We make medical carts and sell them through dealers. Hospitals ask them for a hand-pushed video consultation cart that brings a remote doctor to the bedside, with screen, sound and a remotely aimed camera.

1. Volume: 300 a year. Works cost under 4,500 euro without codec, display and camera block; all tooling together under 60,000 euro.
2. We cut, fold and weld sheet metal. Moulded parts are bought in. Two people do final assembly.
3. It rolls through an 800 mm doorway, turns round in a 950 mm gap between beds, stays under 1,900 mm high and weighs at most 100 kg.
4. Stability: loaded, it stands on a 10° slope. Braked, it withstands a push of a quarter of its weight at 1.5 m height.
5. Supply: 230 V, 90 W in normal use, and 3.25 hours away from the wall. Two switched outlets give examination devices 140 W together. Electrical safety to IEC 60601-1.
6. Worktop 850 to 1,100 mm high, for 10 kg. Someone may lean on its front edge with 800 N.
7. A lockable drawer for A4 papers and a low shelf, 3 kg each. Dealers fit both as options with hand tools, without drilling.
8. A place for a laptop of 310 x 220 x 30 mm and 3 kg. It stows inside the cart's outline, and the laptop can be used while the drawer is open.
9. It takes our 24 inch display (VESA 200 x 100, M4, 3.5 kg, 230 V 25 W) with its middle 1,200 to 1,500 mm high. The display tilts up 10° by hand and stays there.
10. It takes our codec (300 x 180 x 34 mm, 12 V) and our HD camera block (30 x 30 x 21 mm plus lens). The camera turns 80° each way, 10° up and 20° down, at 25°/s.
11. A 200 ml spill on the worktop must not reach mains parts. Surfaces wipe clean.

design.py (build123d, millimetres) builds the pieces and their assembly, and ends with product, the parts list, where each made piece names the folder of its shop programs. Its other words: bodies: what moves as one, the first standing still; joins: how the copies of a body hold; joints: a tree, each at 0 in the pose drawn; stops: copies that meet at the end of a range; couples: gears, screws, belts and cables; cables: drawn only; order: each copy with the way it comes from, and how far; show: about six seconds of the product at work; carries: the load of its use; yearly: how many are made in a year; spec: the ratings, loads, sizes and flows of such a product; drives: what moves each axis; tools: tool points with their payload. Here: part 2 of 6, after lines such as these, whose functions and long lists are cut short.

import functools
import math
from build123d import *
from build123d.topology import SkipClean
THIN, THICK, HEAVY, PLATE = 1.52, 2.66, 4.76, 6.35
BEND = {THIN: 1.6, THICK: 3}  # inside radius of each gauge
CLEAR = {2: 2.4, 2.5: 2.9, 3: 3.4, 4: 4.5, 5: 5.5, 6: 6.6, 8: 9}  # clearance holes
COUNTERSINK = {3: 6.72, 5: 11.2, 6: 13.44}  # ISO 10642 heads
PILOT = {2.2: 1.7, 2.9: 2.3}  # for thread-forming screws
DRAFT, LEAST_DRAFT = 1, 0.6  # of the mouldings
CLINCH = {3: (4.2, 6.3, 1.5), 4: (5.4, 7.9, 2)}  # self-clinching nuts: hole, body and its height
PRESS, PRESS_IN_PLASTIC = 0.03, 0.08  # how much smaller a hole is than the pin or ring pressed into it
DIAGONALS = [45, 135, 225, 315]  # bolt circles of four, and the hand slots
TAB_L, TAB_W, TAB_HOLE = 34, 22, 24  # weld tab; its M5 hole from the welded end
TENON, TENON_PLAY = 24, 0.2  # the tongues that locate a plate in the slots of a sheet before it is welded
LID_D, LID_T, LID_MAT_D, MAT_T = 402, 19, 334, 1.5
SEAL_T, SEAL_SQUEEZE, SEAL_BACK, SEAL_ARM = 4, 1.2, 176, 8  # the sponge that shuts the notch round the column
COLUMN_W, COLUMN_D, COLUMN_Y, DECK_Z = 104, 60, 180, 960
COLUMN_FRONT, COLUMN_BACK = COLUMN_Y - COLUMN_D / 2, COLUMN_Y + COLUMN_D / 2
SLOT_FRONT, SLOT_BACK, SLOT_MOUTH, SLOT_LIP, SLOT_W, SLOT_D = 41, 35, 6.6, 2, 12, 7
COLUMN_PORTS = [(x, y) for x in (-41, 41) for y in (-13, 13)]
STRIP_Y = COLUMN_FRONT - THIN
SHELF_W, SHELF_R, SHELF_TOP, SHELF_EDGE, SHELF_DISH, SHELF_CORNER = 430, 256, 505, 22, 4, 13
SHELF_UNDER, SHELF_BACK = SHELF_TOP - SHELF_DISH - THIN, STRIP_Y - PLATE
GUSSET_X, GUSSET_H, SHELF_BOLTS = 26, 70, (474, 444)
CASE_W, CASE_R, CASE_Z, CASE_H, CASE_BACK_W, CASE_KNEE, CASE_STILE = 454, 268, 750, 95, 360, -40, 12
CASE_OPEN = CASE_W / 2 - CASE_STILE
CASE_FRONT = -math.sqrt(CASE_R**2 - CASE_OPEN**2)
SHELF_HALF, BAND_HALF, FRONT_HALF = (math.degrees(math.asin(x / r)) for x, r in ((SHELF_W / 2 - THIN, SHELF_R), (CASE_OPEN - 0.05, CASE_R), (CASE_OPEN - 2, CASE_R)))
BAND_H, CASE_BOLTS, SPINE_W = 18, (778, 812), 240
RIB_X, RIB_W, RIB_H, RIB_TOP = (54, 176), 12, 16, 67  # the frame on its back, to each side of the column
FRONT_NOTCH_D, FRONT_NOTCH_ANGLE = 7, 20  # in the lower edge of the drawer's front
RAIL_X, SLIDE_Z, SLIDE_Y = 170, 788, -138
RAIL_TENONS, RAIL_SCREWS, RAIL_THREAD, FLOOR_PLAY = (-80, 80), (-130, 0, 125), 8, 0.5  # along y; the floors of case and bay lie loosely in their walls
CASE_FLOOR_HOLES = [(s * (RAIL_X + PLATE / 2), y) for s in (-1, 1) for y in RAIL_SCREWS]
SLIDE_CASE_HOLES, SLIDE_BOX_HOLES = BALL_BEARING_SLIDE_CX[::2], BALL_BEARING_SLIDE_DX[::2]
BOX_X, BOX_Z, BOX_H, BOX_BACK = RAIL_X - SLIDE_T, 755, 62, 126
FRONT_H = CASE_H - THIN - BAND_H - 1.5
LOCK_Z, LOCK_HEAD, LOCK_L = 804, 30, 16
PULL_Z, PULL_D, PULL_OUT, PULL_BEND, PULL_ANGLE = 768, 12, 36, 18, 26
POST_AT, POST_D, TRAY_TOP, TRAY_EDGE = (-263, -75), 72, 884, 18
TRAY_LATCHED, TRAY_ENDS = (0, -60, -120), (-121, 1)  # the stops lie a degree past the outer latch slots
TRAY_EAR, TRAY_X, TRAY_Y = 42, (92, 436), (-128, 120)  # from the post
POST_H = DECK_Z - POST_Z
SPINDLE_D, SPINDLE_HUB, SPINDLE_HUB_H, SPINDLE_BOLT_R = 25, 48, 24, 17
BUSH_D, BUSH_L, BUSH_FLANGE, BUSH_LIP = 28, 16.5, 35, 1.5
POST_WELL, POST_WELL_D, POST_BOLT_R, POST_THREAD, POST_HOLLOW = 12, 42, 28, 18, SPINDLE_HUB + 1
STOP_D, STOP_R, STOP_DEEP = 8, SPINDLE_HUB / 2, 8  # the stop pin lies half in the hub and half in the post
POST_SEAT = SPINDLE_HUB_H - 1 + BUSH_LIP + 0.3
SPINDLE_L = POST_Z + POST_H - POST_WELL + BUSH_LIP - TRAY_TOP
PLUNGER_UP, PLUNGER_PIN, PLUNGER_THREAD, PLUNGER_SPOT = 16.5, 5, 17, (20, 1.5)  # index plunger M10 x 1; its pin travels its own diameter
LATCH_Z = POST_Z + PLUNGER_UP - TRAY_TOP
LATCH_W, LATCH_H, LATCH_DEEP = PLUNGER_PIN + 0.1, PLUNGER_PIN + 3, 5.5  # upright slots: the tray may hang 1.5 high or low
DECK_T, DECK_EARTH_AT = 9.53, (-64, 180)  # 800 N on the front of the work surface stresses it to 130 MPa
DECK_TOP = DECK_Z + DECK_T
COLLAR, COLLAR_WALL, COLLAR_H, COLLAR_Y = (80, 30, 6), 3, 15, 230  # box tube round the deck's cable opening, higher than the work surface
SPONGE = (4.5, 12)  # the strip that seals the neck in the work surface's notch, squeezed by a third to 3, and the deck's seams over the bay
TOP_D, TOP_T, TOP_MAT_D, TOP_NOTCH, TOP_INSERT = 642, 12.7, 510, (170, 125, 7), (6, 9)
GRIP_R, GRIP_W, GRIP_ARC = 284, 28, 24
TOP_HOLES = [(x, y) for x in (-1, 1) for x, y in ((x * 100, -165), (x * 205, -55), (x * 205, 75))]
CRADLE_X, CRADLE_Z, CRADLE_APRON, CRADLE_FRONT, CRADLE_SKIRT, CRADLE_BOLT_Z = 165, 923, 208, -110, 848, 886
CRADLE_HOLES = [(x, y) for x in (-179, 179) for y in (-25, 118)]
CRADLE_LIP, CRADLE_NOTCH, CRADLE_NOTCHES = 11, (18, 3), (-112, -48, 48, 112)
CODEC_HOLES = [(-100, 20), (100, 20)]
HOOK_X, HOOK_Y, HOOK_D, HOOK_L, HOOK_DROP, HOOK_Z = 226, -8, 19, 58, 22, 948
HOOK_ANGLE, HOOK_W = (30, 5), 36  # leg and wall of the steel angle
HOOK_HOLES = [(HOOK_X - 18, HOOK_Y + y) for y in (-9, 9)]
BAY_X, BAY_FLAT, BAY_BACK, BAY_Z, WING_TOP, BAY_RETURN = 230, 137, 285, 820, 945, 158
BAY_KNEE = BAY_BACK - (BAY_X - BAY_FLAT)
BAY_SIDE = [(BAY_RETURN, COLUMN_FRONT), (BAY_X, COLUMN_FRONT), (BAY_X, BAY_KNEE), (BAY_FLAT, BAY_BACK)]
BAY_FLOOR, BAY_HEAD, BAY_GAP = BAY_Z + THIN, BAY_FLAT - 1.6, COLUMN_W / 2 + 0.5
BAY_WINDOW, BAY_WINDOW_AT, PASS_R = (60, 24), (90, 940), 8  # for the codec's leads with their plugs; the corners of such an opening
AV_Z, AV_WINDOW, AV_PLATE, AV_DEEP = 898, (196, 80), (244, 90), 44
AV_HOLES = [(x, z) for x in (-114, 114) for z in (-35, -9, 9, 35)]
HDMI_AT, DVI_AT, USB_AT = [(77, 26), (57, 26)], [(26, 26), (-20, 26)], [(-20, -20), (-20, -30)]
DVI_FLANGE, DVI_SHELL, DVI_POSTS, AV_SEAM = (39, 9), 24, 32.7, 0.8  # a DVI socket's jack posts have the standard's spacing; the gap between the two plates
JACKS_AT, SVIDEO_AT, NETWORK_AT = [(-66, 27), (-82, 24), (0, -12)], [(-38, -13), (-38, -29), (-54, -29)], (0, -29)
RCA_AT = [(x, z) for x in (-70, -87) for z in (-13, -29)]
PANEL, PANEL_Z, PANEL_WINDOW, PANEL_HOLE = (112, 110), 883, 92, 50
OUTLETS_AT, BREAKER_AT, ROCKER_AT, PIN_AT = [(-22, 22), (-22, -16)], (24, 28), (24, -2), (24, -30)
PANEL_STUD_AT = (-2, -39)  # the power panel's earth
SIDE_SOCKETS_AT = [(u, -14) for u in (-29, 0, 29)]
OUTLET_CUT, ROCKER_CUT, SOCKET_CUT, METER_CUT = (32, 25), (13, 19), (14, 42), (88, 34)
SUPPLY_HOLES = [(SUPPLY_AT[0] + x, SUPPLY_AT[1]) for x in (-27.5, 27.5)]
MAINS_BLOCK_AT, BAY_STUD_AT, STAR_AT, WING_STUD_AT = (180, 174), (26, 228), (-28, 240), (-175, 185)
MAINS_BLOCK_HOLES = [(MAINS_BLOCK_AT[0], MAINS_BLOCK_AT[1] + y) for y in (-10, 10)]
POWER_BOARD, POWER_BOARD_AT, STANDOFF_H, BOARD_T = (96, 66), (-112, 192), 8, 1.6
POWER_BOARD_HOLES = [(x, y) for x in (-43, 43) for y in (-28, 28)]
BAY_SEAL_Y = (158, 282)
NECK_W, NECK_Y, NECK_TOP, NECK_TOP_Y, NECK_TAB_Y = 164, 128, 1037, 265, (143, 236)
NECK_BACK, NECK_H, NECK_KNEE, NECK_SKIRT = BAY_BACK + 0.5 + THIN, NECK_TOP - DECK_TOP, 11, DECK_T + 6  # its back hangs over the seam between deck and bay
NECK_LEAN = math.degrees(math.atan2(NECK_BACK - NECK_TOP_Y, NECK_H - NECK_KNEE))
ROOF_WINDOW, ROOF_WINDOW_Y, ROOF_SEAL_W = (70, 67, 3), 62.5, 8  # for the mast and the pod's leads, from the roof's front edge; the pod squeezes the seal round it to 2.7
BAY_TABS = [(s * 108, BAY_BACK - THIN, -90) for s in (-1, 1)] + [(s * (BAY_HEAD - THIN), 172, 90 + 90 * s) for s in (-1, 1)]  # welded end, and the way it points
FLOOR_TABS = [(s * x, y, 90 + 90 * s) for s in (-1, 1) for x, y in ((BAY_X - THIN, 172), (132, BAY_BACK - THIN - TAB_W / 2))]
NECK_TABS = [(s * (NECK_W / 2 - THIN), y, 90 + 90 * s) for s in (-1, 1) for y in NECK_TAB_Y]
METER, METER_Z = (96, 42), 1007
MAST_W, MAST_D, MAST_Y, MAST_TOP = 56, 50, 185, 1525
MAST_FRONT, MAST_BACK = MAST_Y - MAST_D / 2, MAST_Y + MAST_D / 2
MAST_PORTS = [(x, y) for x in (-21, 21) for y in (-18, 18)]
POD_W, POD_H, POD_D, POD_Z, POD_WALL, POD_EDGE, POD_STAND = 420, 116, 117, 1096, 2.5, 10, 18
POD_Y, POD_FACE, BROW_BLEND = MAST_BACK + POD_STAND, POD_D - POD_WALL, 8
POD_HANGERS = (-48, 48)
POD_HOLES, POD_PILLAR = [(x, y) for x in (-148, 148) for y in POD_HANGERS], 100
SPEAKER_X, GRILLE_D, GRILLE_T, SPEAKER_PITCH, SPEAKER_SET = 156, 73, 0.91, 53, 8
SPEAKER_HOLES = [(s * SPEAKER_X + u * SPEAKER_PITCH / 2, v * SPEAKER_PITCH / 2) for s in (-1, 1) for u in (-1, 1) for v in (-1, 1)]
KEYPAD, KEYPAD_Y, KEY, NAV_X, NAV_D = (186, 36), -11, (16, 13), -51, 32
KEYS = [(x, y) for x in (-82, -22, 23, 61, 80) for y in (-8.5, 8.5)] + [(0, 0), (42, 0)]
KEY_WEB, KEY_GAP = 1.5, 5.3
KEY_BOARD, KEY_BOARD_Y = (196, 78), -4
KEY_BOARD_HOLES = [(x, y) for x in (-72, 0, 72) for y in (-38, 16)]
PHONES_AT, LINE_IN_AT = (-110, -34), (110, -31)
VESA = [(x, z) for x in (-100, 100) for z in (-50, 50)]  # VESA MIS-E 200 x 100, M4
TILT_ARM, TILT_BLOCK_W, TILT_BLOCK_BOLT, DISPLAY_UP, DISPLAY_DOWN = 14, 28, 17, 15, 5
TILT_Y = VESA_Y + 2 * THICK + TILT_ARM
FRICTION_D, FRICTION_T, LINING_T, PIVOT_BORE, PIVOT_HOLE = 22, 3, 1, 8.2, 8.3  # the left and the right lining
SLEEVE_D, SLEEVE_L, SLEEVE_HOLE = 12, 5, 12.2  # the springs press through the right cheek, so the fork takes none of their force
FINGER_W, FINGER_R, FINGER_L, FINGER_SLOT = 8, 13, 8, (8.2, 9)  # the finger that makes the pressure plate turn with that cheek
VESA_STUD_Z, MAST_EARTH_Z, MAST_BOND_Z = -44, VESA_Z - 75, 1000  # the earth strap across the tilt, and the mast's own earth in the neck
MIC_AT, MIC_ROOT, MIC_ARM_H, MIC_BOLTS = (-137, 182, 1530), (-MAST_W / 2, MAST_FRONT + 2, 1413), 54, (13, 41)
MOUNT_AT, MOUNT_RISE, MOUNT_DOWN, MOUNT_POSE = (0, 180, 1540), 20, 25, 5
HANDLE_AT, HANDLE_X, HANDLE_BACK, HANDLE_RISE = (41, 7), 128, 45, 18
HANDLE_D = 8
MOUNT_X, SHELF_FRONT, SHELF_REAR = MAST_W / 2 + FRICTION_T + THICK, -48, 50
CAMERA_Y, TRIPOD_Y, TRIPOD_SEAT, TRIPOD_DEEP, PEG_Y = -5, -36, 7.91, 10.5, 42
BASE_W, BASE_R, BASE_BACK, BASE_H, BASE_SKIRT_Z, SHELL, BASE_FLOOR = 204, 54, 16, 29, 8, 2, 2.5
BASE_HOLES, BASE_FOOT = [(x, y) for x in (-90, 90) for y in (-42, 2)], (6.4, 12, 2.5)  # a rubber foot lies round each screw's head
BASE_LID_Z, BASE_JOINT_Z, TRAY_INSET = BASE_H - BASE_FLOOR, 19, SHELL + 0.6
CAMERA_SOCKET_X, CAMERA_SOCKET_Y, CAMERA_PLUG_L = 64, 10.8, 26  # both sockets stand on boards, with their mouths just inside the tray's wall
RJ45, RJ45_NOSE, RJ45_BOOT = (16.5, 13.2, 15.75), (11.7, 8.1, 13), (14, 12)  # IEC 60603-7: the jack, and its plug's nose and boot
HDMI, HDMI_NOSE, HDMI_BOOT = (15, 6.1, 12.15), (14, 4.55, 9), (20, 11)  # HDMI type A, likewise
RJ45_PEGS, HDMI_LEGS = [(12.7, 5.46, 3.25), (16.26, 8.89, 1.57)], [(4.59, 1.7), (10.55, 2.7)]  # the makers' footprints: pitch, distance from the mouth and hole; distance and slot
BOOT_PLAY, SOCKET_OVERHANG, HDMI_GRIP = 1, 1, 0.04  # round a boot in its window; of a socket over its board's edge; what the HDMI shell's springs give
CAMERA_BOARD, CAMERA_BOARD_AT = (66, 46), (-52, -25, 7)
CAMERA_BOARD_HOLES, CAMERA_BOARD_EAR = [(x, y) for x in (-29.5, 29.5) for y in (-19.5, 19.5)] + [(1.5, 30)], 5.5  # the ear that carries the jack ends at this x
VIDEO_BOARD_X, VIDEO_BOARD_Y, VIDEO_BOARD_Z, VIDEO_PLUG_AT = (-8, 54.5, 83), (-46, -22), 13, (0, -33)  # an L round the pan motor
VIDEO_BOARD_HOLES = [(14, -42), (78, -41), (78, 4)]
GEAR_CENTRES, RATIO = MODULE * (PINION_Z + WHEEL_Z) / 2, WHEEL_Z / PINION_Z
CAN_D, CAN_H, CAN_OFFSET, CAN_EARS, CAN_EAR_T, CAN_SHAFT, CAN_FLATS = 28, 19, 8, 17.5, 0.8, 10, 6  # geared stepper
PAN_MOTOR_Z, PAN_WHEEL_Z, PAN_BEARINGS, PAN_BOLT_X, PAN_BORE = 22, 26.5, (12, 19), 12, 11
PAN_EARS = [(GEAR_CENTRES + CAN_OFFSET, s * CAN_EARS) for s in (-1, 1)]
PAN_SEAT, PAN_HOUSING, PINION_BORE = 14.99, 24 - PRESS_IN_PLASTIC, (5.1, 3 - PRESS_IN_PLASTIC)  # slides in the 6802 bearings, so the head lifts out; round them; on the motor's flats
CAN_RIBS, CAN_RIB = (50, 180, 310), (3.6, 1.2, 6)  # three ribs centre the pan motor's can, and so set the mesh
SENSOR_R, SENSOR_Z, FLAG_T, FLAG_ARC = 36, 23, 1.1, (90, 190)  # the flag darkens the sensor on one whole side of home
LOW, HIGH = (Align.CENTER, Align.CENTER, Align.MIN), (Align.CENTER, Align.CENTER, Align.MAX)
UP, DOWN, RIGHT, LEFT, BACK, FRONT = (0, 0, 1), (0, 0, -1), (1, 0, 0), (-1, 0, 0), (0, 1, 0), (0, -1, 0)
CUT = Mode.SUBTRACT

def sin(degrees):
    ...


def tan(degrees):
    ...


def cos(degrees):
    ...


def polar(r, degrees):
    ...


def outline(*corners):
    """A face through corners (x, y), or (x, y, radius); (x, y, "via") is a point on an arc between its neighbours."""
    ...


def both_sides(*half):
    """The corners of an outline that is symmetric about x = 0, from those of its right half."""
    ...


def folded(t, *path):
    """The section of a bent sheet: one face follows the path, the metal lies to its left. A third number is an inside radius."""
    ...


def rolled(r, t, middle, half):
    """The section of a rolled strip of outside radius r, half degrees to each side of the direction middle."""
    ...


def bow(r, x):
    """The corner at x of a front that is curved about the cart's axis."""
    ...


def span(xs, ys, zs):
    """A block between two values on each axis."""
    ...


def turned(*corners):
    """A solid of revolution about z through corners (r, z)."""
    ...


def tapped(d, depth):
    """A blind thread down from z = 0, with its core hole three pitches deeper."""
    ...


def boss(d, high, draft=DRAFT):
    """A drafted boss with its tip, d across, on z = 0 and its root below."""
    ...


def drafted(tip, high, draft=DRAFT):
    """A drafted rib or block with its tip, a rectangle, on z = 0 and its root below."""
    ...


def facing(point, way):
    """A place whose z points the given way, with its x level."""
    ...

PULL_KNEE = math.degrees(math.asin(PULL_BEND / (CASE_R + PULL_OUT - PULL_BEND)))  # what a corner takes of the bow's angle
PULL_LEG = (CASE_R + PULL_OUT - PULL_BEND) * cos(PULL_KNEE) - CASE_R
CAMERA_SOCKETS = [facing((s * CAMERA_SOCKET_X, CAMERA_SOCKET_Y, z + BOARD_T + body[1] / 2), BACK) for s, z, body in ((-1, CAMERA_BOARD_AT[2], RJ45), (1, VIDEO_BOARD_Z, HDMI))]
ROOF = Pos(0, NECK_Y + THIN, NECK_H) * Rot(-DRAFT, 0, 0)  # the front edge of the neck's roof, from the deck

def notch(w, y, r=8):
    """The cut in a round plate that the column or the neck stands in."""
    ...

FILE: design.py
def make_shelf_gusset():
    nose, rim = bow(SHELF_R - THIN, GUSSET_X + THICK)[1] + 0.5 - SHELF_BACK, SHELF_TOP - SHELF_EDGE - SHELF_UNDER - 0.5
    with BuildPart() as gusset:  # stepped to clear the rim
        extrude(Plane.YZ * outline((0, -GUSSET_H), (0, rim), (-THIN, rim), (-THIN, 0), (nose, 0), (nose, -14), (-30, -GUSSET_H, 40)), THICK)
    return gusset.part


# ================================================================ drawer
def case_side(inset=0):
    """The corners of the case's right wall, from the front."""
    lean = math.atan2(CASE_W / 2 - CASE_BACK_W / 2, STRIP_Y - CASE_KNEE)
    back_x = CASE_BACK_W / 2 - inset * math.tan(math.pi / 4 - lean / 2)
    return [(CASE_W / 2 - inset, CASE_FRONT + inset), (CASE_W / 2 - inset, CASE_KNEE - inset * math.tan(lean / 2)), (back_x, STRIP_Y - inset)]


def make_case_wall():
    with BuildPart() as wall:
        extrude(folded(THIN, *both_sides((CASE_OPEN, CASE_FRONT), *case_side())), CASE_H - THIN)
        with Locations(*[facing((s * SLOT_FRONT, STRIP_Y, z - CASE_Z), BACK) for s in (-1, 1) for z in CASE_BOLTS]):
            Hole(CLEAR[6] / 2, 2 * THIN)
    return wall.part


def make_case_top():
    with BuildPart() as top:
        with BuildSketch():
            add(outline(*both_sides((0, -CASE_R, "via"), (CASE_OPEN, CASE_FRONT), *[(*c, BEND[THIN] + THIN) for c in case_side()])))
            with Locations(*[(s * (RAIL_X + PLATE / 2), y) for s in (-1, 1) for y in RAIL_TENONS]):  # filled by the welds and ground flush
                Rectangle(PLATE + TENON_PLAY, TENON + TENON_PLAY, mode=CUT)
        extrude(amount=THIN)
    return top.part


def make_case_floor():
    with BuildPart() as floor:  # screwed on last, when the welds, the slides and the case's own screws are done
        extrude(outline(*both_sides(*[(*c, 2) for c in case_side(THIN + FLOOR_PLAY)])), THIN)
        with Locations(*CASE_FLOOR_HOLES):
            Hole(CLEAR[3] / 2)
    return floor.part


def make_case_band():
    with BuildPart() as band:
        extrude(rolled(CASE_R, THIN, 270, BAND_HALF), BAND_H)
    return band.part


def make_case_rail():
    front, back, high = SLIDE_Y - 8, STRIP_Y - THIN, CASE_H - 2 * THIN
    with BuildPart() as rail:  # carries a slide
        with BuildSketch(Plane.YZ):
            add(outline((front, 0), (back, 0), (back, high), (front, high)))
            with Locations(*[(y, high) for y in RAIL_TENONS]):
                Rectangle(TENON, 2 * THIN)
            with Locations(*[(SLIDE_Y + y, SLIDE_Z - CASE_Z - THIN) for y in SLIDE_CASE_HOLES]):
                Circle(4 / 2, mode=CUT)
        extrude(amount=PLATE)
        with Locations(*[facing((PLATE / 2, y, 0), DOWN) for y in RAIL_SCREWS]):
            add(tapped(3, RAIL_THREAD), mode=CUT)
    return rail.part


def make_case_spine():
    with BuildPart() as spine:  # spreads the bolts' load into the wall and the top
        extrude(Plane.XZ * outline(*both_sides((SPINE_W / 2, 0), (SPINE_W / 2, CASE_H - 2 * THIN))), HEAVY)
        with Locations(*[facing((s * SLOT_FRONT, 0, z - CASE_Z - THIN), BACK) for s in (-1, 1) for z in CASE_BOLTS]):
            Hole(CLEAR[6] / 2)
    return spine.part


def make_case_rib():
    inner, outer = RIB_X
    with BuildPart() as rib:
        extrude(Plane.XZ * outline((inner, 0), (outer, 0), (outer, RIB_TOP), (outer - RIB_W, RIB_TOP), (outer - RIB_W, RIB_H, 3), (inner, RIB_H)), HEAVY / 2, both=True)
    return rib.part


def make_lock_keeper():
    with BuildPart() as keeper:
        extrude(Plane.XZ * outline(*both_sides((20, 0, 3), (20, BAND_H))), THICK)
    return keeper.part


def make_drawer_box():
    knee, r = THIN + BEND[THIN], CASE_R - THIN
    nose = bow(r, BOX_X)[1]
    with BuildPart() as box:
        extrude(Plane.XZ.offset(knee + 0.5 - BOX_BACK) * folded(THIN, (-BOX_X, BOX_H), (-BOX_X, 0), (BOX_X, 0), (BOX_X, BOX_H)), BOX_BACK - knee - 0.5 - nose)
        extrude(Plane.YZ * folded(THIN, (nose, 0), (BOX_BACK, 0), (BOX_BACK, BOX_H)), BOX_X - knee - 0.5, both=True)
        extrude(outline(*both_sides((0, -r, "via"), bow(r, BOX_X - knee - 2), (BOX_X - knee - 2, nose))), THIN)
        with Locations(*[facing((0, SLIDE_Y + y, SLIDE_Z - BOX_Z), RIGHT) for y in SLIDE_BOX_HOLES]):
            Hole(CLINCH[4][0] / 2)
    return box.part


def make_drawer_front():
    with BuildPart() as front:
        extrude(rolled(CASE_R, THIN, 270, FRONT_HALF), FRONT_H)
        with BuildSketch(Plane.XZ.offset(CASE_R)):
            with Locations((0, LOCK_Z - CASE_Z)):
                Circle(19.2 / 2)  # cam lock 19, 16 across its flats
                Rectangle(16.2, 20, mode=Mode.INTERSECT)
        extrude(amount=5, both=True, mode=CUT)
        with Locations(*[facing((*polar(CASE_R, a), PULL_Z - CASE_Z), (*polar(1, a), 0)) for a in (270 - PULL_ANGLE, 270 + PULL_ANGLE)]):
            Hole(CLEAR[5] / 2, 2 * THIN)
        with Locations(*[facing((*polar(CASE_R, a), 0), (*polar(1, a), 0)) for a in (270 - FRONT_NOTCH_ANGLE, 270 + FRONT_NOTCH_ANGLE)]):
            Hole(FRONT_NOTCH_D / 2, 2 * THIN)
    return front.part


def make_drawer_pull():
    r = CASE_R + PULL_OUT
    with BuildPart() as pull:
        with BuildLine() as path:
            for s in (-1, 1):
                a = 270 + s * PULL_ANGLE
                leg = Line(polar(CASE_R, a), polar(CASE_R + PULL_LEG, a))
                TangentArc(leg @ 1, polar(r, a - s * PULL_KNEE), tangent=leg % 1)
            ThreePointArc(polar(r, 270 - PULL_ANGLE + PULL_KNEE), (0, -r), polar(r, 270 + PULL_ANGLE - PULL_KNEE))
        ends = [facing((*polar(CASE_R, a), 0), (*polar(-1, a), 0)) for a in (270 - PULL_ANGLE, 270 + PULL_ANGLE)]
        with BuildSketch(Plane(ends[0])):
            Circle(PULL_D / 2)
        sweep(path=path.wire())
        with Locations(*ends):
            add(tapped(5, 11), mode=CUT)
    return pull.part


# ================================================================ swing-out tray
def tray_corners(inset):
    """The tray's right side and the two slopes to its ear, about the post."""
    x1, (y0, y1), r = TRAY_X[1], TRAY_Y, TRAY_EAR - inset
    slope = 45
    knee = lambda y, s: ((abs(y) - inset - r / cos(slope)), s * (abs(y) - inset), 30 - inset)
    return [(-r / sin(slope), 0, r), knee(y0, -1), (x1 - inset, y0 + inset, 14 - inset), (x1 - inset, y1 - inset, 14 - inset), knee(y1, 1)]


def make_tray_plate():
    with BuildPart() as plate:
        with BuildSketch():
            add(outline(*tray_corners(0)))
            with PolarLocations(SPINDLE_BOLT_R, 4, 45):
                Circle(CLEAR[6] / 2, mode=CUT)
            Circle(12.2 / 2, mode=CUT)  # the spindle's pilot
            with Locations((STOP_R, 0)):
                Circle((STOP_D - PRESS) / 2, mode=CUT)
        extrude(amount=PLATE)
    return plate.part


def make_tray_rim():
    ear, front, nose, tail, rear = [(x, y, r - THICK) for x, y, r in tray_corners(0)]
    with BuildPart() as rim:  # left open at the back
        extrude(folded(THICK, (rear[0] + 40, rear[1]), rear, ear, front, nose, (tail[0], tail[1] - 14)), TRAY_EDGE - PLATE)
    return rim.part


def make_tray_mat():
    with BuildPart() as mat:
        extrude(outline((TRAY_X[0], TRAY_Y[0] + 3, 10), (TRAY_X[1] - 3, TRAY_Y[0] + 3, 10), (TRAY_X[1] - 3, TRAY_Y[1] - 3, 10), (TRAY_X[0], TRAY_Y[1] - 3, 10)), MAT_T)
    return mat.part


def make_tray_spindle():
    r, hub = (SPINDLE_D - 0.05) / 2, SPINDLE_HUB / 2
    with BuildPart() as spindle:
        add(turned((0, -4), (5.5, -4), (6, -3.5), (6, 0), (hub, 0), (hub, SPINDLE_HUB_H), (r, SPINDLE_HUB_H), (r, SPINDLE_L - 1), (r - 1, SPINDLE_L), (0, SPINDLE_L)))
        with Locations((0, 0, SPINDLE_L)):
            add(tapped(8, 18), mode=CUT)
        with Locations(*[facing((*polar(SPINDLE_BOLT_R, a), 0), DOWN) for a in DIAGONALS]):
            add(tapped(6, 10), mode=CUT)
        with BuildSketch(*[Plane(facing((*polar(hub, 180 - a), LATCH_Z), (*polar(1, 180 - a), 0))) for a in TRAY_LATCHED]):
            SlotOverall(LATCH_H, LATCH_W, rotation=90)
        extrude(amount=-LATCH_DEEP, mode=CUT)
        with Locations((STOP_R, 0)):
            Cylinder((STOP_D + 0.05) / 2, STOP_DEEP, align=LOW, mode=CUT)
    return spindle.part


def stop_track():
    with BuildSketch() as track:
        SlotArc(Edge.make_three_point_arc(*[polar(STOP_R, a) for a in (TRAY_ENDS[0], sum(TRAY_ENDS) / 2, TRAY_ENDS[1])]), STOP_D + 0.2)
    return track.sketch


def make_tray_post():
    r, bore, well, hollow = POST_D / 2, BUSH_D / 2, POST_WELL_D / 2, POST_HOLLOW / 2
    top = POST_H - POST_WELL
    with BuildPart() as post:
        add(turned((hollow, 0), (r - 0.5, 0), (r, 0.5), (r, POST_H - 0.5), (r - 0.5, POST_H), (well, POST_H), (well, top), (bore + 0.5, top), (bore, top - 0.5), (bore, POST_SEAT + 0.5), (bore + 0.5, POST_SEAT), (hollow, POST_SEAT)))
        extrude(stop_track(), STOP_DEEP, dir=UP, mode=CUT)
        with Locations((0, 0, POST_H)), PolarLocations(POST_BOLT_R, 4, 45):
            add(tapped(6, POST_THREAD), mode=CUT)
        with Locations(facing((-r, 0, PLUNGER_UP), LEFT)):
            CounterBoreHole(10 / 2, PLUNGER_SPOT[0] / 2, PLUNGER_SPOT[1], r - bore)
    return post.part


# ================================================================ deck and work surface
def tab_holes(tabs):
    return [(x + TAB_HOLE * cos(a), y + TAB_HOLE * sin(a)) for x, y, a in tabs]


def collar_section(inset):
    w, d, r = COLLAR
    with BuildSketch() as section:
        RectangleRounded(w - 2 * inset, d - 2 * inset, r - inset)
    return section.sketch


def make_deck_collar():
    with BuildPart() as collar:  # welded all round, so that nothing runs from the deck into the bay
        extrude(collar_section(0), COLLAR_H)
        extrude(collar_section(COLLAR_WALL), COLLAR_H, mode=CUT)
    return collar.part


def make_deck():
    px, py = POST_AT
    with BuildPart() as deck:
        with BuildSketch():
            add(outline((120, -180, 20), (HOOK_X, -70, 30), (HOOK_X, 100, 30), (190, 135, 10), (BAY_HEAD, 150, 10), (BAY_HEAD, BAY_BACK, 2), (-BAY_HEAD, BAY_BACK, 2), (-BAY_HEAD, 150, 10), (-190, 135, 10), (-HOOK_X, 100, 30), (px - 36, py + 15, 36), (px - 36, py - 36, 36), (-190, py - 36, 30), (-120, -180, 20)))
            for s in (-1, 1):
                add(outline((s * 22, -150, 15), (s * 85, -150, 15), (s * 160, -70, 15), (s * 160, 70, 15), (s * 70, 70, 15), (s * 22, -20, 15)), mode=CUT)
            add(Pos(0, COLLAR_Y) * collar_section(COLLAR_WALL), mode=CUT)  # cables to the mast, the pod and the meter
            for d, holes in ((CLEAR[8], [(x, y + COLUMN_Y) for x, y in COLUMN_PORTS]), (CLEAR[5], TOP_HOLES + tab_holes(NECK_TABS)), (5, [*HOOK_HOLES, DECK_EARTH_AT]), (4, CRADLE_HOLES)):
                with Locations(*holes):
                    Circle(d / 2, mode=CUT)
        extrude(amount=DECK_T)
        with Locations(*[facing((x, y + MAST_Y, 0), DOWN) for x, y in MAST_PORTS]):
            CounterSinkHole(CLEAR[6] / 2, COUNTERSINK[6] / 2, counter_sink_angle=90)
        with Locations((px, py, DECK_T)), PolarLocations(POST_BOLT_R, 4, 45):
            CounterSinkHole(CLEAR[6] / 2, COUNTERSINK[6] / 2, counter_sink_angle=90)
        with Locations(*[(x, y, DECK_T) for x, y in tab_holes(BAY_TABS)]):
            CounterSinkHole(CLEAR[5] / 2, COUNTERSINK[5] / 2, counter_sink_angle=90)
    return deck.part


def grip(angle):
    """A hand slot of the work surface."""
    with BuildSketch() as slot:
        SlotArc(Edge.make_three_point_arc(*[polar(GRIP_R, angle + k * GRIP_ARC / 2) for k in (-1, 0, 1)]), GRIP_W)
    return slot.sketch


def make_work_surface():
    with BuildPart() as top:
        add(turned((0, 0), (TOP_D / 2, 0, 4), (TOP_D / 2, TOP_T, 8), (0, TOP_T)))
        with Locations((0, 0, TOP_T)):
            Cylinder(TOP_MAT_D / 2, MAT_T, align=HIGH, mode=CUT)
        extrude(notch(*TOP_NOTCH), TOP_T, mode=CUT)
        for a in DIAGONALS:
            extrude(grip(a), TOP_T, dir=UP, mode=CUT)
        with Locations(*TOP_HOLES):
            Hole(TOP_INSERT[0] / 2, TOP_INSERT[1])  # M5 heat-set inserts
    return top.part


def make_surface_mat():
    with BuildPart() as mat:
        Cylinder(TOP_MAT_D / 2 - 0.5, MAT_T, align=LOW)
        extrude(notch(*TOP_NOTCH), MAT_T, mode=CUT)
    return mat.part


def make_codec_cradle():
    x, high, knee, toe = CRADLE_X, DECK_Z - CRADLE_Z, THIN + BEND[THIN], 190
    flat = x - knee - 1
    with BuildPart() as cradle:
        extrude(Plane.XZ.offset(-132) * folded(THIN, (-toe, high - THIN), (-x, high - THIN), (-x, 0), (x, 0), (x, high - THIN), (toe, high - THIN)), 132 + 42)
        extrude(Plane.YZ * folded(THIN, (0, 0), (STRIP_Y - THIN, 0), (STRIP_Y - THIN, CRADLE_SKIRT - CRADLE_Z)), flat, both=True)
        extrude(outline(*both_sides((CRADLE_APRON, CRADLE_FRONT + knee), (CRADLE_APRON, -92, 6), (flat, -50), (flat, 0))), THIN)
        extrude(Plane.YZ * folded(THIN, (CRADLE_FRONT, CRADLE_LIP), (CRADLE_FRONT, 0), (CRADLE_FRONT + 10, 0)), CRADLE_APRON, both=True)
        with Locations(*[(x, CRADLE_FRONT, CRADLE_LIP) for x in CRADLE_NOTCHES]):
            Box(CRADLE_NOTCH[0], 4 * THIN, CRADLE_NOTCH[1], align=HIGH, mode=CUT)
        with Locations(*[(x, y, high) for x, y in CRADLE_HOLES]):
            Hole(CLEAR[4] / 2, 2 * THIN)
        with Locations(*CODEC_HOLES):
            Hole(CLEAR[4] / 2)
        with Locations(*[facing((s * SLOT_FRONT, STRIP_Y, CRADLE_BOLT_Z - CRADLE_Z), BACK) for s in (-1, 1)]):
            Hole(CLEAR[6] / 2, 2 * THIN)
    return cradle.part


def make_hook_bracket():
    leg, wall = HOOK_ANGLE
    with BuildPart() as bracket:  # upside down
        extrude(Plane.XZ * outline((0, 0), (leg, 0), (leg, wall), (wall, wall), (wall, leg), (0, leg)), HOOK_W / 2, both=True)
        with Locations(*[(HOOK_X - x, y - HOOK_Y) for x, y in HOOK_HOLES]):
            Hole(CLEAR[5] / 2)
    return bracket.part


def make_hook_tube():
    with BuildPart() as tube:
        with Locations((0, 0, -HOOK_D)):
            Cylinder(HOOK_D / 2, HOOK_L + HOOK_D, align=LOW)
        Hole(HOOK_D / 2 - 1.5)
        split(bisect_by=Plane((0, 0, 0), z_dir=(-sin(HOOK_DROP), 0, cos(HOOK_DROP))))
    return tube.part


# ================================================================ rear bay and neck
def facet(side):
    """The outer face of a cut corner of the bay, as seen from behind: z points out, y up."""
    return Location(Plane((side * (BAY_X + BAY_FLAT) / 2, (BAY_KNEE + BAY_BACK) / 2, PANEL_Z), x_dir=(-1, side, 0), z_dir=(side, 1, 0)))


def make_bay_wall():
    with BuildPart() as wall:
        extrude(folded(THIN, *both_sides(*BAY_SIDE)), WING_TOP - THIN - BAY_Z)
        add(span((-BAY_HEAD, BAY_HEAD), (BAY_BACK - THIN, BAY_BACK), (0, DECK_Z - BAY_Z)))
        with BuildSketch(Plane.XZ.offset(-BAY_BACK)):
            with Locations((0, AV_Z - BAY_Z)):
                RectangleRounded(*AV_WINDOW, 2)
                with Locations(*AV_HOLES):
                    Circle(CLEAR[3] / 2)
        extrude(amount=THIN, mode=CUT)
        for side in (-1, 1):
            with BuildSketch(Plane(Pos(0, 0, -BAY_Z) * facet(side))):
                RectangleRounded(PANEL_WINDOW, PANEL_WINDOW, 6)
                with GridLocations(2 * PANEL_HOLE, 2 * PANEL_HOLE, 2, 2):
                    Circle(CLINCH[3][0] / 2)
            extrude(amount=-THIN, mode=CUT)
    return wall.part


def make_bay_front():
    riser, wing, head = BAY_HEAD - THIN, WING_TOP - THIN - BAY_Z, DECK_Z - BAY_Z
    with BuildPart() as front:  # shuts the bay from the wall's return to the column and up to the deck; the left one is turned over
        with BuildSketch(Plane.XZ):
            add(outline((BAY_GAP, 0), (BAY_RETURN, 0), (BAY_RETURN, wing), (riser, wing, BEND[THIN] + THIN), (riser, head), (BAY_GAP, head)))
            with Locations((BAY_WINDOW_AT[0], BAY_WINDOW_AT[1] - BAY_Z)):
                RectangleRounded(*BAY_WINDOW, PASS_R, mode=CUT)
        extrude(amount=THIN / 2, both=True)
    return front.part


def make_bay_floor():
    inset = THIN + FLOOR_PLAY
    cut = inset * tan(45 / 2)
    with BuildPart() as floor:  # four screws let it down with the supply, the mains block and the fuses on it
        with BuildSketch():
            add(outline(*both_sides((BAY_GAP, COLUMN_BACK + 0.5, 2), (BAY_GAP, COLUMN_FRONT + inset), (BAY_X - inset, COLUMN_FRONT + inset, 2), (BAY_X - inset, BAY_KNEE - cut, 2), (BAY_FLAT - cut, BAY_BACK - inset, 2))))
            with Locations(*[(POWER_BOARD_AT[0] + x, POWER_BOARD_AT[1] + y) for x, y in POWER_BOARD_HOLES]):
                Circle(CLINCH[3][0] / 2, mode=CUT)
            for d, holes in ((CLEAR[3], SUPPLY_HOLES + MAINS_BLOCK_HOLES), (CLEAR[5], tab_holes(FLOOR_TABS)), (5, [BAY_STUD_AT, STAR_AT])):
                with Locations(*holes):
                    Circle(d / 2, mode=CUT)
            with Locations((0, 262)), GridLocations(9, 1, 21, 1):
                SlotOverall(22, 3.5, rotation=90, mode=CUT)  # air comes in here and leaves at the neck
        extrude(amount=THIN)
    return floor.part


def make_right_wing_top():
    rise = DECK_Z - WING_TOP + THIN
    with BuildPart() as top:
        extrude(Plane.XZ.offset(-COLUMN_FRONT) * folded(THIN, (BAY_HEAD - THIN, rise), (BAY_HEAD - THIN, 0), (BAY_X, 0)), COLUMN_FRONT - BAY_BACK + THIN)
        extrude(outline((BAY_X, BAY_KNEE), (BAY_X, BAY_BACK), (BAY_FLAT, BAY_BACK)), THIN, mode=CUT)
    return top.part


def make_left_wing_top():
    with BuildPart() as top:
        add(mirror(make_right_wing_top(), Plane.YZ, mode=Mode.PRIVATE))
        with Locations(WING_STUD_AT):
            Hole(5 / 2)  # earth stud
    return top.part


def socket_plate(side):
    """The upper (1) or the lower (-1) of the two plates in the bay's window. They are seen from behind, so x runs the other way."""
    own = lambda places: [(-x, z) for x, z in places if z * side > 0]
    with BuildPart() as plate:
        with BuildSketch():
            with Locations((0, side * (AV_PLATE[1] + AV_SEAM) / 4)):
                RectangleRounded(AV_PLATE[0], (AV_PLATE[1] - AV_SEAM) / 2, 2)
            for size, places in (((15.6, 6.6), HDMI_AT), ((DVI_FLANGE[0] + 0.6, DVI_FLANGE[1] + 0.6), DVI_AT), ((14.6, 7.6), USB_AT), ((16.6, 14.1), [NETWORK_AT])):
                for place in own(places):
                    with Locations(place):
                        Rectangle(*size, mode=CUT)
            for d, places in ((CLEAR[3], AV_HOLES), (7, JACKS_AT), (12, SVIDEO_AT), (11, RCA_AT)):
                for place in own(places):
                    with Locations(place):
                        Circle(d / 2, mode=CUT)
        extrude(amount=THIN)
    return plate.part


def make_socket_plate():
    return socket_plate(1)


def make_lower_socket_plate():
    return socket_plate(-1)


def side_panel(windows, holes):
    with BuildSketch() as panel:
        RectangleRounded(*PANEL, 3)
        with GridLocations(2 * PANEL_HOLE, 2 * PANEL_HOLE, 2, 2):
            Circle(CLEAR[3] / 2, mode=CUT)
        for size, place in windows:
            with Locations(place):
                Rectangle(*size, mode=CUT)
        for d, place in holes:
            with Locations(place):
                Circle(d / 2, mode=CUT)
    return panel.sketch


def make_power_panel():
    with BuildPart() as panel:
        extrude(side_panel([*[(OUTLET_CUT, p) for p in OUTLETS_AT], (ROCKER_CUT, ROCKER_AT)], [(12.2, BREAKER_AT), (6.2, PIN_AT), (5, PANEL_STUD_AT)]), THIN)
    return panel.part


def make_device_panel():
    with BuildPart() as panel:
        extrude(side_panel([(SOCKET_CUT, p) for p in SIDE_SOCKETS_AT], []), THIN)
    return panel.part


def make_neck():
    x = NECK_W / 2
    with BuildPart() as neck:
        extrude(folded(THIN, (-x, NECK_BACK), (-x, NECK_Y), (x, NECK_Y), (x, NECK_BACK)), NECK_H)
        extrude(Plane.YZ * outline((NECK_BACK, NECK_KNEE), (NECK_BACK, NECK_H), (NECK_TOP_Y, NECK_H)), x, both=True, mode=CUT)
        with Locations((0, NECK_Y, METER_Z - DECK_TOP)):
            Box(METER_CUT[0], 2 * THIN, METER_CUT[1], mode=CUT)
    return neck.part


def make_neck_vent():
    x, front = NECK_W / 2 - THIN, NECK_Y + THIN
    fall = (NECK_TOP_Y - front) * tan(DRAFT) / (1 - tan(DRAFT) * tan(NECK_LEAN))
    ridge = (NECK_TOP_Y + fall * tan(NECK_LEAN), NECK_H - fall)
    with BuildPart() as vent:  # skirt, back and roof in one; the roof falls to the rear, as the pod's underside does
        extrude(Plane.YZ * folded(THIN, (NECK_BACK, -NECK_SKIRT), (NECK_BACK, NECK_KNEE), ridge, (front, NECK_H)), x, both=True)
        with BuildSketch(Plane(Pos(0, (NECK_BACK + ridge[0]) / 2, (NECK_KNEE + ridge[1]) / 2) * Rot(NECK_LEAN - 90, 0, 0))):
            with GridLocations(5.5, 5.5, 22, 9):
                Circle(3 / 2)
        extrude(amount=-THIN, mode=CUT)
        with BuildSketch(Plane(ROOF)):
            with Locations((0, ROOF_WINDOW_Y)):
                RectangleRounded(*ROOF_WINDOW)
            with Locations((-x, 0), (x, 0)):
                Rectangle(2 * BEND[THIN], 2 * BEND[THIN], rotation=45)  # clear of the neck's bends, and filled by the weld
        extrude(amount=-THIN, mode=CUT)
    return vent.part


def make_roof_seal():
    with BuildPart() as seal:
        with BuildSketch():
            RectangleRounded(ROOF_WINDOW[0] + 2 * ROOF_SEAL_W, ROOF_WINDOW[1] + 2 * ROOF_SEAL_W, ROOF_WINDOW[2] + ROOF_SEAL_W)
            RectangleRounded(*ROOF_WINDOW, mode=CUT)
        extrude(amount=SEAL_T)
    return seal.part


def make_neck_seal():
    x, r = NECK_W / 2, BEND[THIN] + THIN
    with BuildPart() as seal:
        extrude(folded(SPONGE[0], (x, BAY_BACK, 0), (x, NECK_Y, r), (-x, NECK_Y, r), (-x, BAY_BACK, 0)), SPONGE[1])
    return seal.part

def make_bay_seal():
    with BuildPart() as seal:
        Box(SPONGE[0], BAY_SEAL_Y[1] - BAY_SEAL_Y[0], SPONGE[1])
    return seal.part


# ================================================================ speaker pod: x across, y up, z forward from its rim
def pod_body(inset):
    """The pod's outside, or with the wall as inset the room in it."""
    with BuildPart() as body:
        with BuildSketch():
            SlotOverall(POD_W - 2 * inset, POD_H - 2 * inset)
        extrude(amount=POD_D - inset, taper=DRAFT)
        fillet(body.edges().group_by(Axis.Z)[-1], POD_EDGE - inset)
        with Locations(*[facing((s * 92, POD_H / 2 + 34, POD_D + 34), (0, 1, -1)) for s in (-1, 1)]):
            Cylinder(63 + inset, 120, mode=CUT)  # the brow dips between the speakers and the middle
        fillet(body.edges(Select.NEW), BROW_BLEND - inset)
    return body.part


def mast_notch():
    """Where the mast passes through the shell."""
    return Pos(0, 0, POD_STAND + MAST_D + 0.5) * drafted((MAST_W + 1, 2 * POD_H), POD_D, LEAST_DRAFT)


def make_pod_shell():
    ring = SPEAKER_SET + POD_WALL
    with BuildPart() as shell:
        add(pod_body(0))
        add([pod_body(POD_WALL), mast_notch()], mode=CUT)
        for places, high in ((SPEAKER_HOLES, SPEAKER_SET), (KEY_BOARD_HOLES, KEY_WEB + KEY_GAP)):
            with Locations(*[facing((x, y, POD_FACE - high), DOWN) for x, y in places]):
                add(boss(5.8, high + 0.1))
                Hole(PILOT[2.9] / 2, high + 0.6)
        with Locations(*[facing((x, y, POD_PILLAR), DOWN) for x, y in POD_HOLES]):  # for the M3 inserts
            add(boss(7.2, POD_FACE - POD_PILLAR + 0.1))
        with Locations(*[(x, y, POD_FACE - 0.2) for x, y in POD_HOLES]):
            add(boss(3.72, POD_FACE - POD_PILLAR, LEAST_DRAFT), mode=CUT)
        with Locations(*[(s * SPEAKER_X, 0, POD_D) for s in (-1, 1)]):
            Cone(32.3, 32.3 + ring * tan(DRAFT), ring, align=HIGH)
            Cone(30.3, 30.3 + ring * tan(DRAFT), ring, align=HIGH, mode=CUT)
            Cylinder(GRILLE_D / 2 + 0.3, GRILLE_T, align=HIGH, mode=CUT)
        with BuildSketch(Plane.XY.offset(POD_D)):
            with Locations((0, KEYPAD_Y)):
                RectangleRounded(*KEYPAD, 3)
        extrude(amount=-0.6, mode=CUT)
        extrude(Pos(0, KEYPAD_Y, POD_D) * key_faces(0.4), -POD_WALL, mode=CUT)
        for d, (x, y) in ((10.3, PHONES_AT), (6.3, LINE_IN_AT)):
            with Locations((x, y, POD_D)):
                Hole(d / 2, POD_WALL + 1)
    return shell.part


def key_faces(play):
    with BuildSketch() as keys:
        with Locations(*KEYS):
            RectangleRounded(KEY[0] + 2 * play, KEY[1] + 2 * play, 3 + play)
        with Locations((NAV_X, 0)):
            Circle(NAV_D / 2 + play)
    return keys.sketch


def make_key_mat():
    with BuildPart() as mat:
        with BuildSketch():
            RectangleRounded(KEYPAD[0] + 2, KEYPAD[1] + 6, 3)
        extrude(amount=-KEY_WEB - KEY_GAP)
        with BuildSketch(Plane.XY.offset(-KEY_WEB)):  # its rim stands on the board
            RectangleRounded(KEYPAD[0] - 2, KEYPAD[1] + 2, 1)
        extrude(amount=-KEY_GAP, mode=CUT)
        extrude(key_faces(0), POD_WALL + 1)
    return mat.part


def make_grille():
    with BuildPart() as grille:
        with BuildSketch():
            Circle(GRILLE_D / 2)
            with Locations(*[p for p in HexLocations(1.9, 21, 21).locations if p.position.length < GRILLE_D / 2 - 4]):
                Circle(2.8 / 2, mode=CUT)
        extrude(amount=GRILLE_T)
    return grille.part


def make_pod_back():
    with BuildPart() as back:
        with BuildSketch():
            SlotOverall(POD_W, POD_H)
            with Locations((0, 28)), GridLocations(9.8, 1, 28, 1):
                SlotOverall(22, 4, rotation=90, mode=CUT)
            with Locations(*POD_HOLES):
                Circle(CLEAR[3] / 2, mode=CUT)
            with Locations(*[(0, y) for y in POD_HANGERS]):
                Circle(CLEAR[4] / 2, mode=CUT)
        extrude(amount=-THIN)
    return back.part


def make_pod_collar():
    with BuildPart() as collar:
        with BuildSketch():
            RectangleRounded(98, MAST_D + 2 * POD_STAND - 1, 8)
            RectangleRounded(MAST_W + 0.8, MAST_D + 0.8, 3, mode=CUT)
        extrude(amount=THICK)
    return collar.part


def bare_board(size, holes, d):
    with BuildSketch() as board:
        RectangleRounded(*size, 2)
        with Locations(*holes):
            Circle(d / 2, mode=CUT)
    return board.sketch


def make_keypad_board():
    with BuildPart() as board:
        extrude(bare_board(KEY_BOARD, [(x, y - KEY_BOARD_Y) for x, y in KEY_BOARD_HOLES], 3.2), BOARD_T)
    return board.part


def make_power_board():
    with BuildPart() as board:
        extrude(bare_board(POWER_BOARD, POWER_BOARD_HOLES, 3.2), BOARD_T)
    return board.part


def make_camera_board():
    x, y, back = CAMERA_BOARD[0] / 2, CAMERA_BOARD[1] / 2, CAMERA_SOCKET_Y - SOCKET_OVERHANG - CAMERA_BOARD_AT[1]
    with BuildPart() as board:
        extrude(outline((-x, -y, 2), (x, -y, 2), (x, y, 2), (CAMERA_BOARD_EAR, y, 2), (CAMERA_BOARD_EAR, back, 2), (-x, back, 2)), BOARD_T)
        with Locations(*CAMERA_BOARD_HOLES):
            Hole(2.7 / 2)
        for pitch, behind, d in RJ45_PEGS:
            with Locations(*[(-CAMERA_SOCKET_X - CAMERA_BOARD_AT[0] + s * pitch / 2, back + SOCKET_OVERHANG - behind) for s in (-1, 1)]):
                Hole(d / 2)
    return board.part


def make_video_board():
    (left, knee, right), (front, inner), back = VIDEO_BOARD_X, VIDEO_BOARD_Y, CAMERA_SOCKET_Y - SOCKET_OVERHANG
    with BuildPart() as board:  # about the pan axis
        extrude(outline((left, front, 2), (right, front, 2), (right, back, 2), (knee, back, 1), (knee, inner, 2), (left, inner, 2)), BOARD_T)
        with Locations(*VIDEO_BOARD_HOLES):
            Hole(2.7 / 2)
        with BuildSketch():
            for behind, long in HDMI_LEGS:
                with Locations(*[(CAMERA_SOCKET_X + s * (HDMI[0] - 0.5) / 2, CAMERA_SOCKET_Y - behind) for s in (-1, 1)]):
                    SlotOverall(long, 0.9, rotation=90)
        extrude(amount=BOARD_T, mode=CUT)
    return board.part


# ================================================================ display bracket and camera mount
def make_vesa_plate():
    with BuildPart() as plate:
        with BuildSketch(Plane.XZ):
            add(outline(*both_sides((110, -59, 8), (110, -42, 8), (58, -18, 22), (58, 18, 22), (110, 42, 8), (110, 59, 8))))
            with Locations(*VESA, *[(x / 2, z) for x, z in VESA]):  # VESA 200 x 100 and 100 x 100
                Circle(CLEAR[4] / 2, mode=CUT)
            with Locations((0, VESA_STUD_Z)):
                Circle(5 / 2, mode=CUT)
        extrude(amount=-THICK)
    return plate.part


def fork_holes(x):
    """Through the cheeks of a fork that is 2 x wide: the bolt's hole on the left, the sleeve's hole and the finger's slot on the right."""
    (w, h), top = FINGER_SLOT, 1 - FINGER_R
    bores = [Solid.make_cylinder(d / 2, x + 1, Plane((0, 0, 0), z_dir=way)) for d, way in ((PIVOT_HOLE, LEFT), (SLEEVE_HOLE, RIGHT))]
    return [*bores, span((0, x + 1), (-w / 2, w / 2), (top - h, top))]


def make_pressure_plate():
    with BuildPart() as plate:  # its face lies on the right lining, z = 0
        Cylinder(FRICTION_D / 2, THIN, align=LOW)
        extrude(Plane.YZ * folded(THIN, (-FINGER_R - THIN, FINGER_L), (-FINGER_R - THIN, 0), (0, 0)), FINGER_W / 2, both=True)
        Hole(PIVOT_BORE / 2)
    return plate.part


def make_tilt_clevis():
    x, web = TILT_BLOCK_W / 2 + FRICTION_T + THICK, -TILT_ARM - THICK
    with BuildPart() as clevis:
        extrude(folded(THICK, (-x, 12), (-x, web), (x, web), (x, 12)), 20, both=True)
        extrude(Plane.YZ * outline((web, -20), (-4, -20), (12, -11, 9), (12, 11, 9), (-4, 20), (web, 20)), x, both=True, mode=Mode.INTERSECT)
        add(fork_holes(x), mode=CUT)
    return clevis.part


def tilt_block_profile():
    """y back, z up, about the pivot. The clevis meets the upper flat when tilted up, the lower one when tilted down."""
    back, nose = MAST_FRONT - TILT_Y, 1 - TILT_ARM
    flat = lambda angle, z: ((z * sin(angle) - TILT_ARM) / cos(angle), z)
    start = lambda angle: (nose, (TILT_ARM + nose * cos(angle)) / sin(angle))
    return [(back, -24), (back, 24), flat(DISPLAY_UP, 24), start(DISPLAY_UP), start(-DISPLAY_DOWN), flat(-DISPLAY_DOWN, -24)]


def make_tilt_block():
    with BuildPart() as block:
        extrude(Plane.YZ * outline(*tilt_block_profile()), TILT_BLOCK_W / 2, both=True)
        with Locations(facing((0, 0, 0), RIGHT)):
            Hole(PIVOT_BORE / 2)
        with Locations(*[facing((0, MAST_FRONT - TILT_Y - 8, s * TILT_BLOCK_BOLT), FRONT) for s in (-1, 1)]):
            CounterBoreHole(CLEAR[5] / 2, 10 / 2, 0.01)
    return block.part


def mount_block_profile():
    """y back, z up, about the pivot. The camera shelf lies on the rear flat when level, and on the front one when tilted right down."""
    front, back, low, crown = MAST_FRONT - MOUNT_AT[1], MAST_BACK - MOUNT_AT[1], MAST_TOP - MOUNT_AT[2], MOUNT_RISE
    return [(front, low), (back, low), (back, crown), (-crown * tan(MOUNT_DOWN / 2), crown, crown), (front, (crown + front * sin(MOUNT_DOWN)) / cos(MOUNT_DOWN))]


def make_mount_block():
    with BuildPart() as block:
        extrude(Plane.YZ * outline(*mount_block_profile()), MAST_W / 2, both=True)
        with Locations(facing((0, 0, 0), RIGHT)):
            Hole(PIVOT_BORE / 2)
        with Locations(*[(x, y + MAST_Y - MOUNT_AT[1], 0) for x, y in MAST_PORTS]):
            CounterBoreHole(CLEAR[6] / 2, 11 / 2, 0.01)
    return block.part


def make_camera_shelf():
    top, front, back = MOUNT_RISE + THICK, SHELF_FRONT, SHELF_REAR
    with BuildPart() as shelf:  # cut back at the front: 3 clear of the display's top with both at their stops
        extrude(Plane.XZ.offset(-back) * folded(THICK, *both_sides((MOUNT_X, -32), (MOUNT_X, top))), back - front)
        extrude(Plane.YZ * outline((front, top), (front, 17), (-18, -32, 12), (18, -32, 12), (back, -2, 4), (back, top)), MOUNT_X, both=True, mode=Mode.INTERSECT)
        add(fork_holes(MOUNT_X), mode=CUT)
        with Locations(facing((0, *HANDLE_AT), RIGHT)):
            Hole(HANDLE_D / 2 + 0.1)
        with Locations((0, CAMERA_Y + TRIPOD_Y)):
            Hole(7 / 2)  # 1/4-20 tripod screw
        with Locations((0, CAMERA_Y + PEG_Y)):
            Hole(5.4 / 2)
    return shelf.part


def make_mount_handle():
    with BuildPart() as handle:
        with BuildLine() as path:
            FilletPolyline((-MOUNT_X - 1, 0), (HANDLE_X, 0), (HANDLE_X, HANDLE_BACK), radius=2 * HANDLE_D)
        with BuildSketch(Plane.YZ.offset(-MOUNT_X - 1)):
            Circle(HANDLE_D / 2)
        sweep(path=path.wire())
    return handle.part


def make_microphone_bracket():
    (x, y, top), half = Vector(MIC_AT) - Vector(MIC_ROOT), 24
    with BuildPart() as bracket:
        extrude(Plane.XZ * outline((-10, 0), (-10, MIC_ARM_H), (x + half, MIC_ARM_H, 14), (x + half, top - 10), (x - half, top - 10), (x - half, 0, 30)), -THICK)
        extrude(folded(THICK, (-10, 0), (0, 0), (0, y + 12)), MIC_ARM_H)
        extrude(Plane.YZ.offset(x) * folded(THICK, (y + 20, top), (0, top), (0, top - 10)), half, both=True)
        with Locations(*[facing((0, y, z), LEFT) for z in MIC_BOLTS], (x, y, top)):
            Hole(CLEAR[4] / 2, 2 * THICK)
    return bracket.part


# ================================================================ camera base: z up from its underside, about the pan axis
def base_body(inset, wide, narrow):
    """The base's plan, set in by inset at the height wide and drafted from there to the height narrow."""
    less = abs(narrow - wide) * tan(DRAFT)
    with BuildPart() as body:
        for z, by in ((wide, inset), (narrow, inset + less)):
            with BuildSketch(Plane.XY.offset(z)):
                add(outline(*both_sides((BASE_W / 2 - by, by - BASE_R, 8 - by), (BASE_W / 2 - by, BASE_BACK - by, 8 - by))))
        loft(ruled=True)
        add(Pos(0, 0.5) * turned((0, wide), (BASE_R - inset, wide), (BASE_R - inset - less, narrow), (0, narrow)))
    return body.part


def under_tray():
    """What is cored from the tray's underside."""
    low, seat, core = PAN_BEARINGS[0], PAN_HOUSING / 2, PAN_MOTOR_Z - CAN_EAR_T - 7
    return [
        turned((0, -1), (13, -1), (12.7, low - 1.5), (seat, low - 0.5), (seat, low + 5), (0, low + 5)),  # the lower bearing's seat
        *[Pos(x, y, low - 2) * drafted(size, low - 1) for x, y, size in ((-12, 0, (9, 14)), (0, -12, (8, 9)))],  # the head's cables leave here
        *[Pos(x, y, core) * boss(3.2, core + 1) for x, y in PAN_EARS],
        *[Pos(x, y, VIDEO_BOARD_Z - 6.5) * boss(2.6, VIDEO_BOARD_Z - 5.5) for x, y in VIDEO_BOARD_HOLES],
        Pos(0, TRIPOD_Y, -1) * Solid.make_cylinder(TRIPOD_SEAT / 2, TRIPOD_DEEP + 1),  # 1/4-20 insert
    ]


def socket_windows():
    """The plugs pass through these to the sockets."""
    halves = [(w / 2 + BOOT_PLAY, h / 2 + BOOT_PLAY) for w, h in (RJ45_BOOT, HDMI_BOOT)]
    return [place * span((-w, w), (-h, h), (0, BASE_W)) for place, (w, h) in zip(CAMERA_SOCKETS, halves)]


def make_camera_tray():
    high, (bx, by, bz), seat = PAN_BEARINGS[1], CAMERA_BOARD_AT, PAN_HOUSING / 2
    with BuildPart() as tray:
        add(base_body(TRAY_INSET, BASE_LID_Z, 0))
        add(base_body(TRAY_INSET + SHELL, BASE_LID_Z, BASE_FLOOR), mode=CUT)
        with Locations((0, 0, high + 5)):  # two 6802 bearings with a shoulder between them
            add(boss(29, high + 4))
        add(turned((0, 0), (10.8, 0), (10.8, high), (seat, high), (seat, high + 4.5), (12.5, high + 5), (0, high + 5)), mode=CUT)
        for places, top, d, hole, deep in ((PAN_EARS, PAN_MOTOR_Z - CAN_EAR_T, 6, PILOT[2.9], 8), ([(bx + x, by + y) for x, y in CAMERA_BOARD_HOLES], bz, 4.6, PILOT[2.2], bz - 1.4), (VIDEO_BOARD_HOLES, VIDEO_BOARD_Z, 5, PILOT[2.2], 7)):
            with Locations(*[(x, y, top) for x, y in places]):
                add(boss(d, top - 1))
                Hole(hole / 2, deep)
        with Locations(*[(x, y, BASE_JOINT_Z) for x, y in BASE_HOLES]):
            add(boss(6.4, BASE_JOINT_Z - 1))
        with Locations(*[facing((x, y, 0), DOWN) for x, y in BASE_HOLES]):
            add(boss(3.2, BASE_H, LEAST_DRAFT), mode=CUT)
        with Locations((0, SENSOR_R, SENSOR_Z)):
            add(drafted((2.2, 8), SENSOR_Z - 1))
        with Locations((GEAR_CENTRES + CAN_OFFSET, 0, BASE_FLOOR + CAN_RIB[2])), Locations(*[Rot(0, 0, a) * Pos(CAN_D / 2 + CAN_RIB[0] / 2 + 0.08, 0) for a in CAN_RIBS]):
            add(drafted(CAN_RIB[:2], CAN_RIB[2] + 1, LEAST_DRAFT))
        with Locations((0, TRIPOD_Y, TRIPOD_DEEP + SHELL)):
            add(boss(12.6, TRIPOD_DEEP + 1))
        with Locations(facing((0, PEG_Y, 0.2 - THICK), DOWN)):
            add(boss(5, THICK))
            Hole(1, THICK - 0.2)
        add([*under_tray(), *socket_windows()], mode=CUT)
    return tray.part


def cover_opening():
    """The skirt is open at the back, where the tray's wall holds the sockets."""
    return Pos(0, BASE_BACK - 8 + BASE_W / 2, BASE_LID_Z) * drafted((2 * BASE_W, BASE_W), BASE_H)
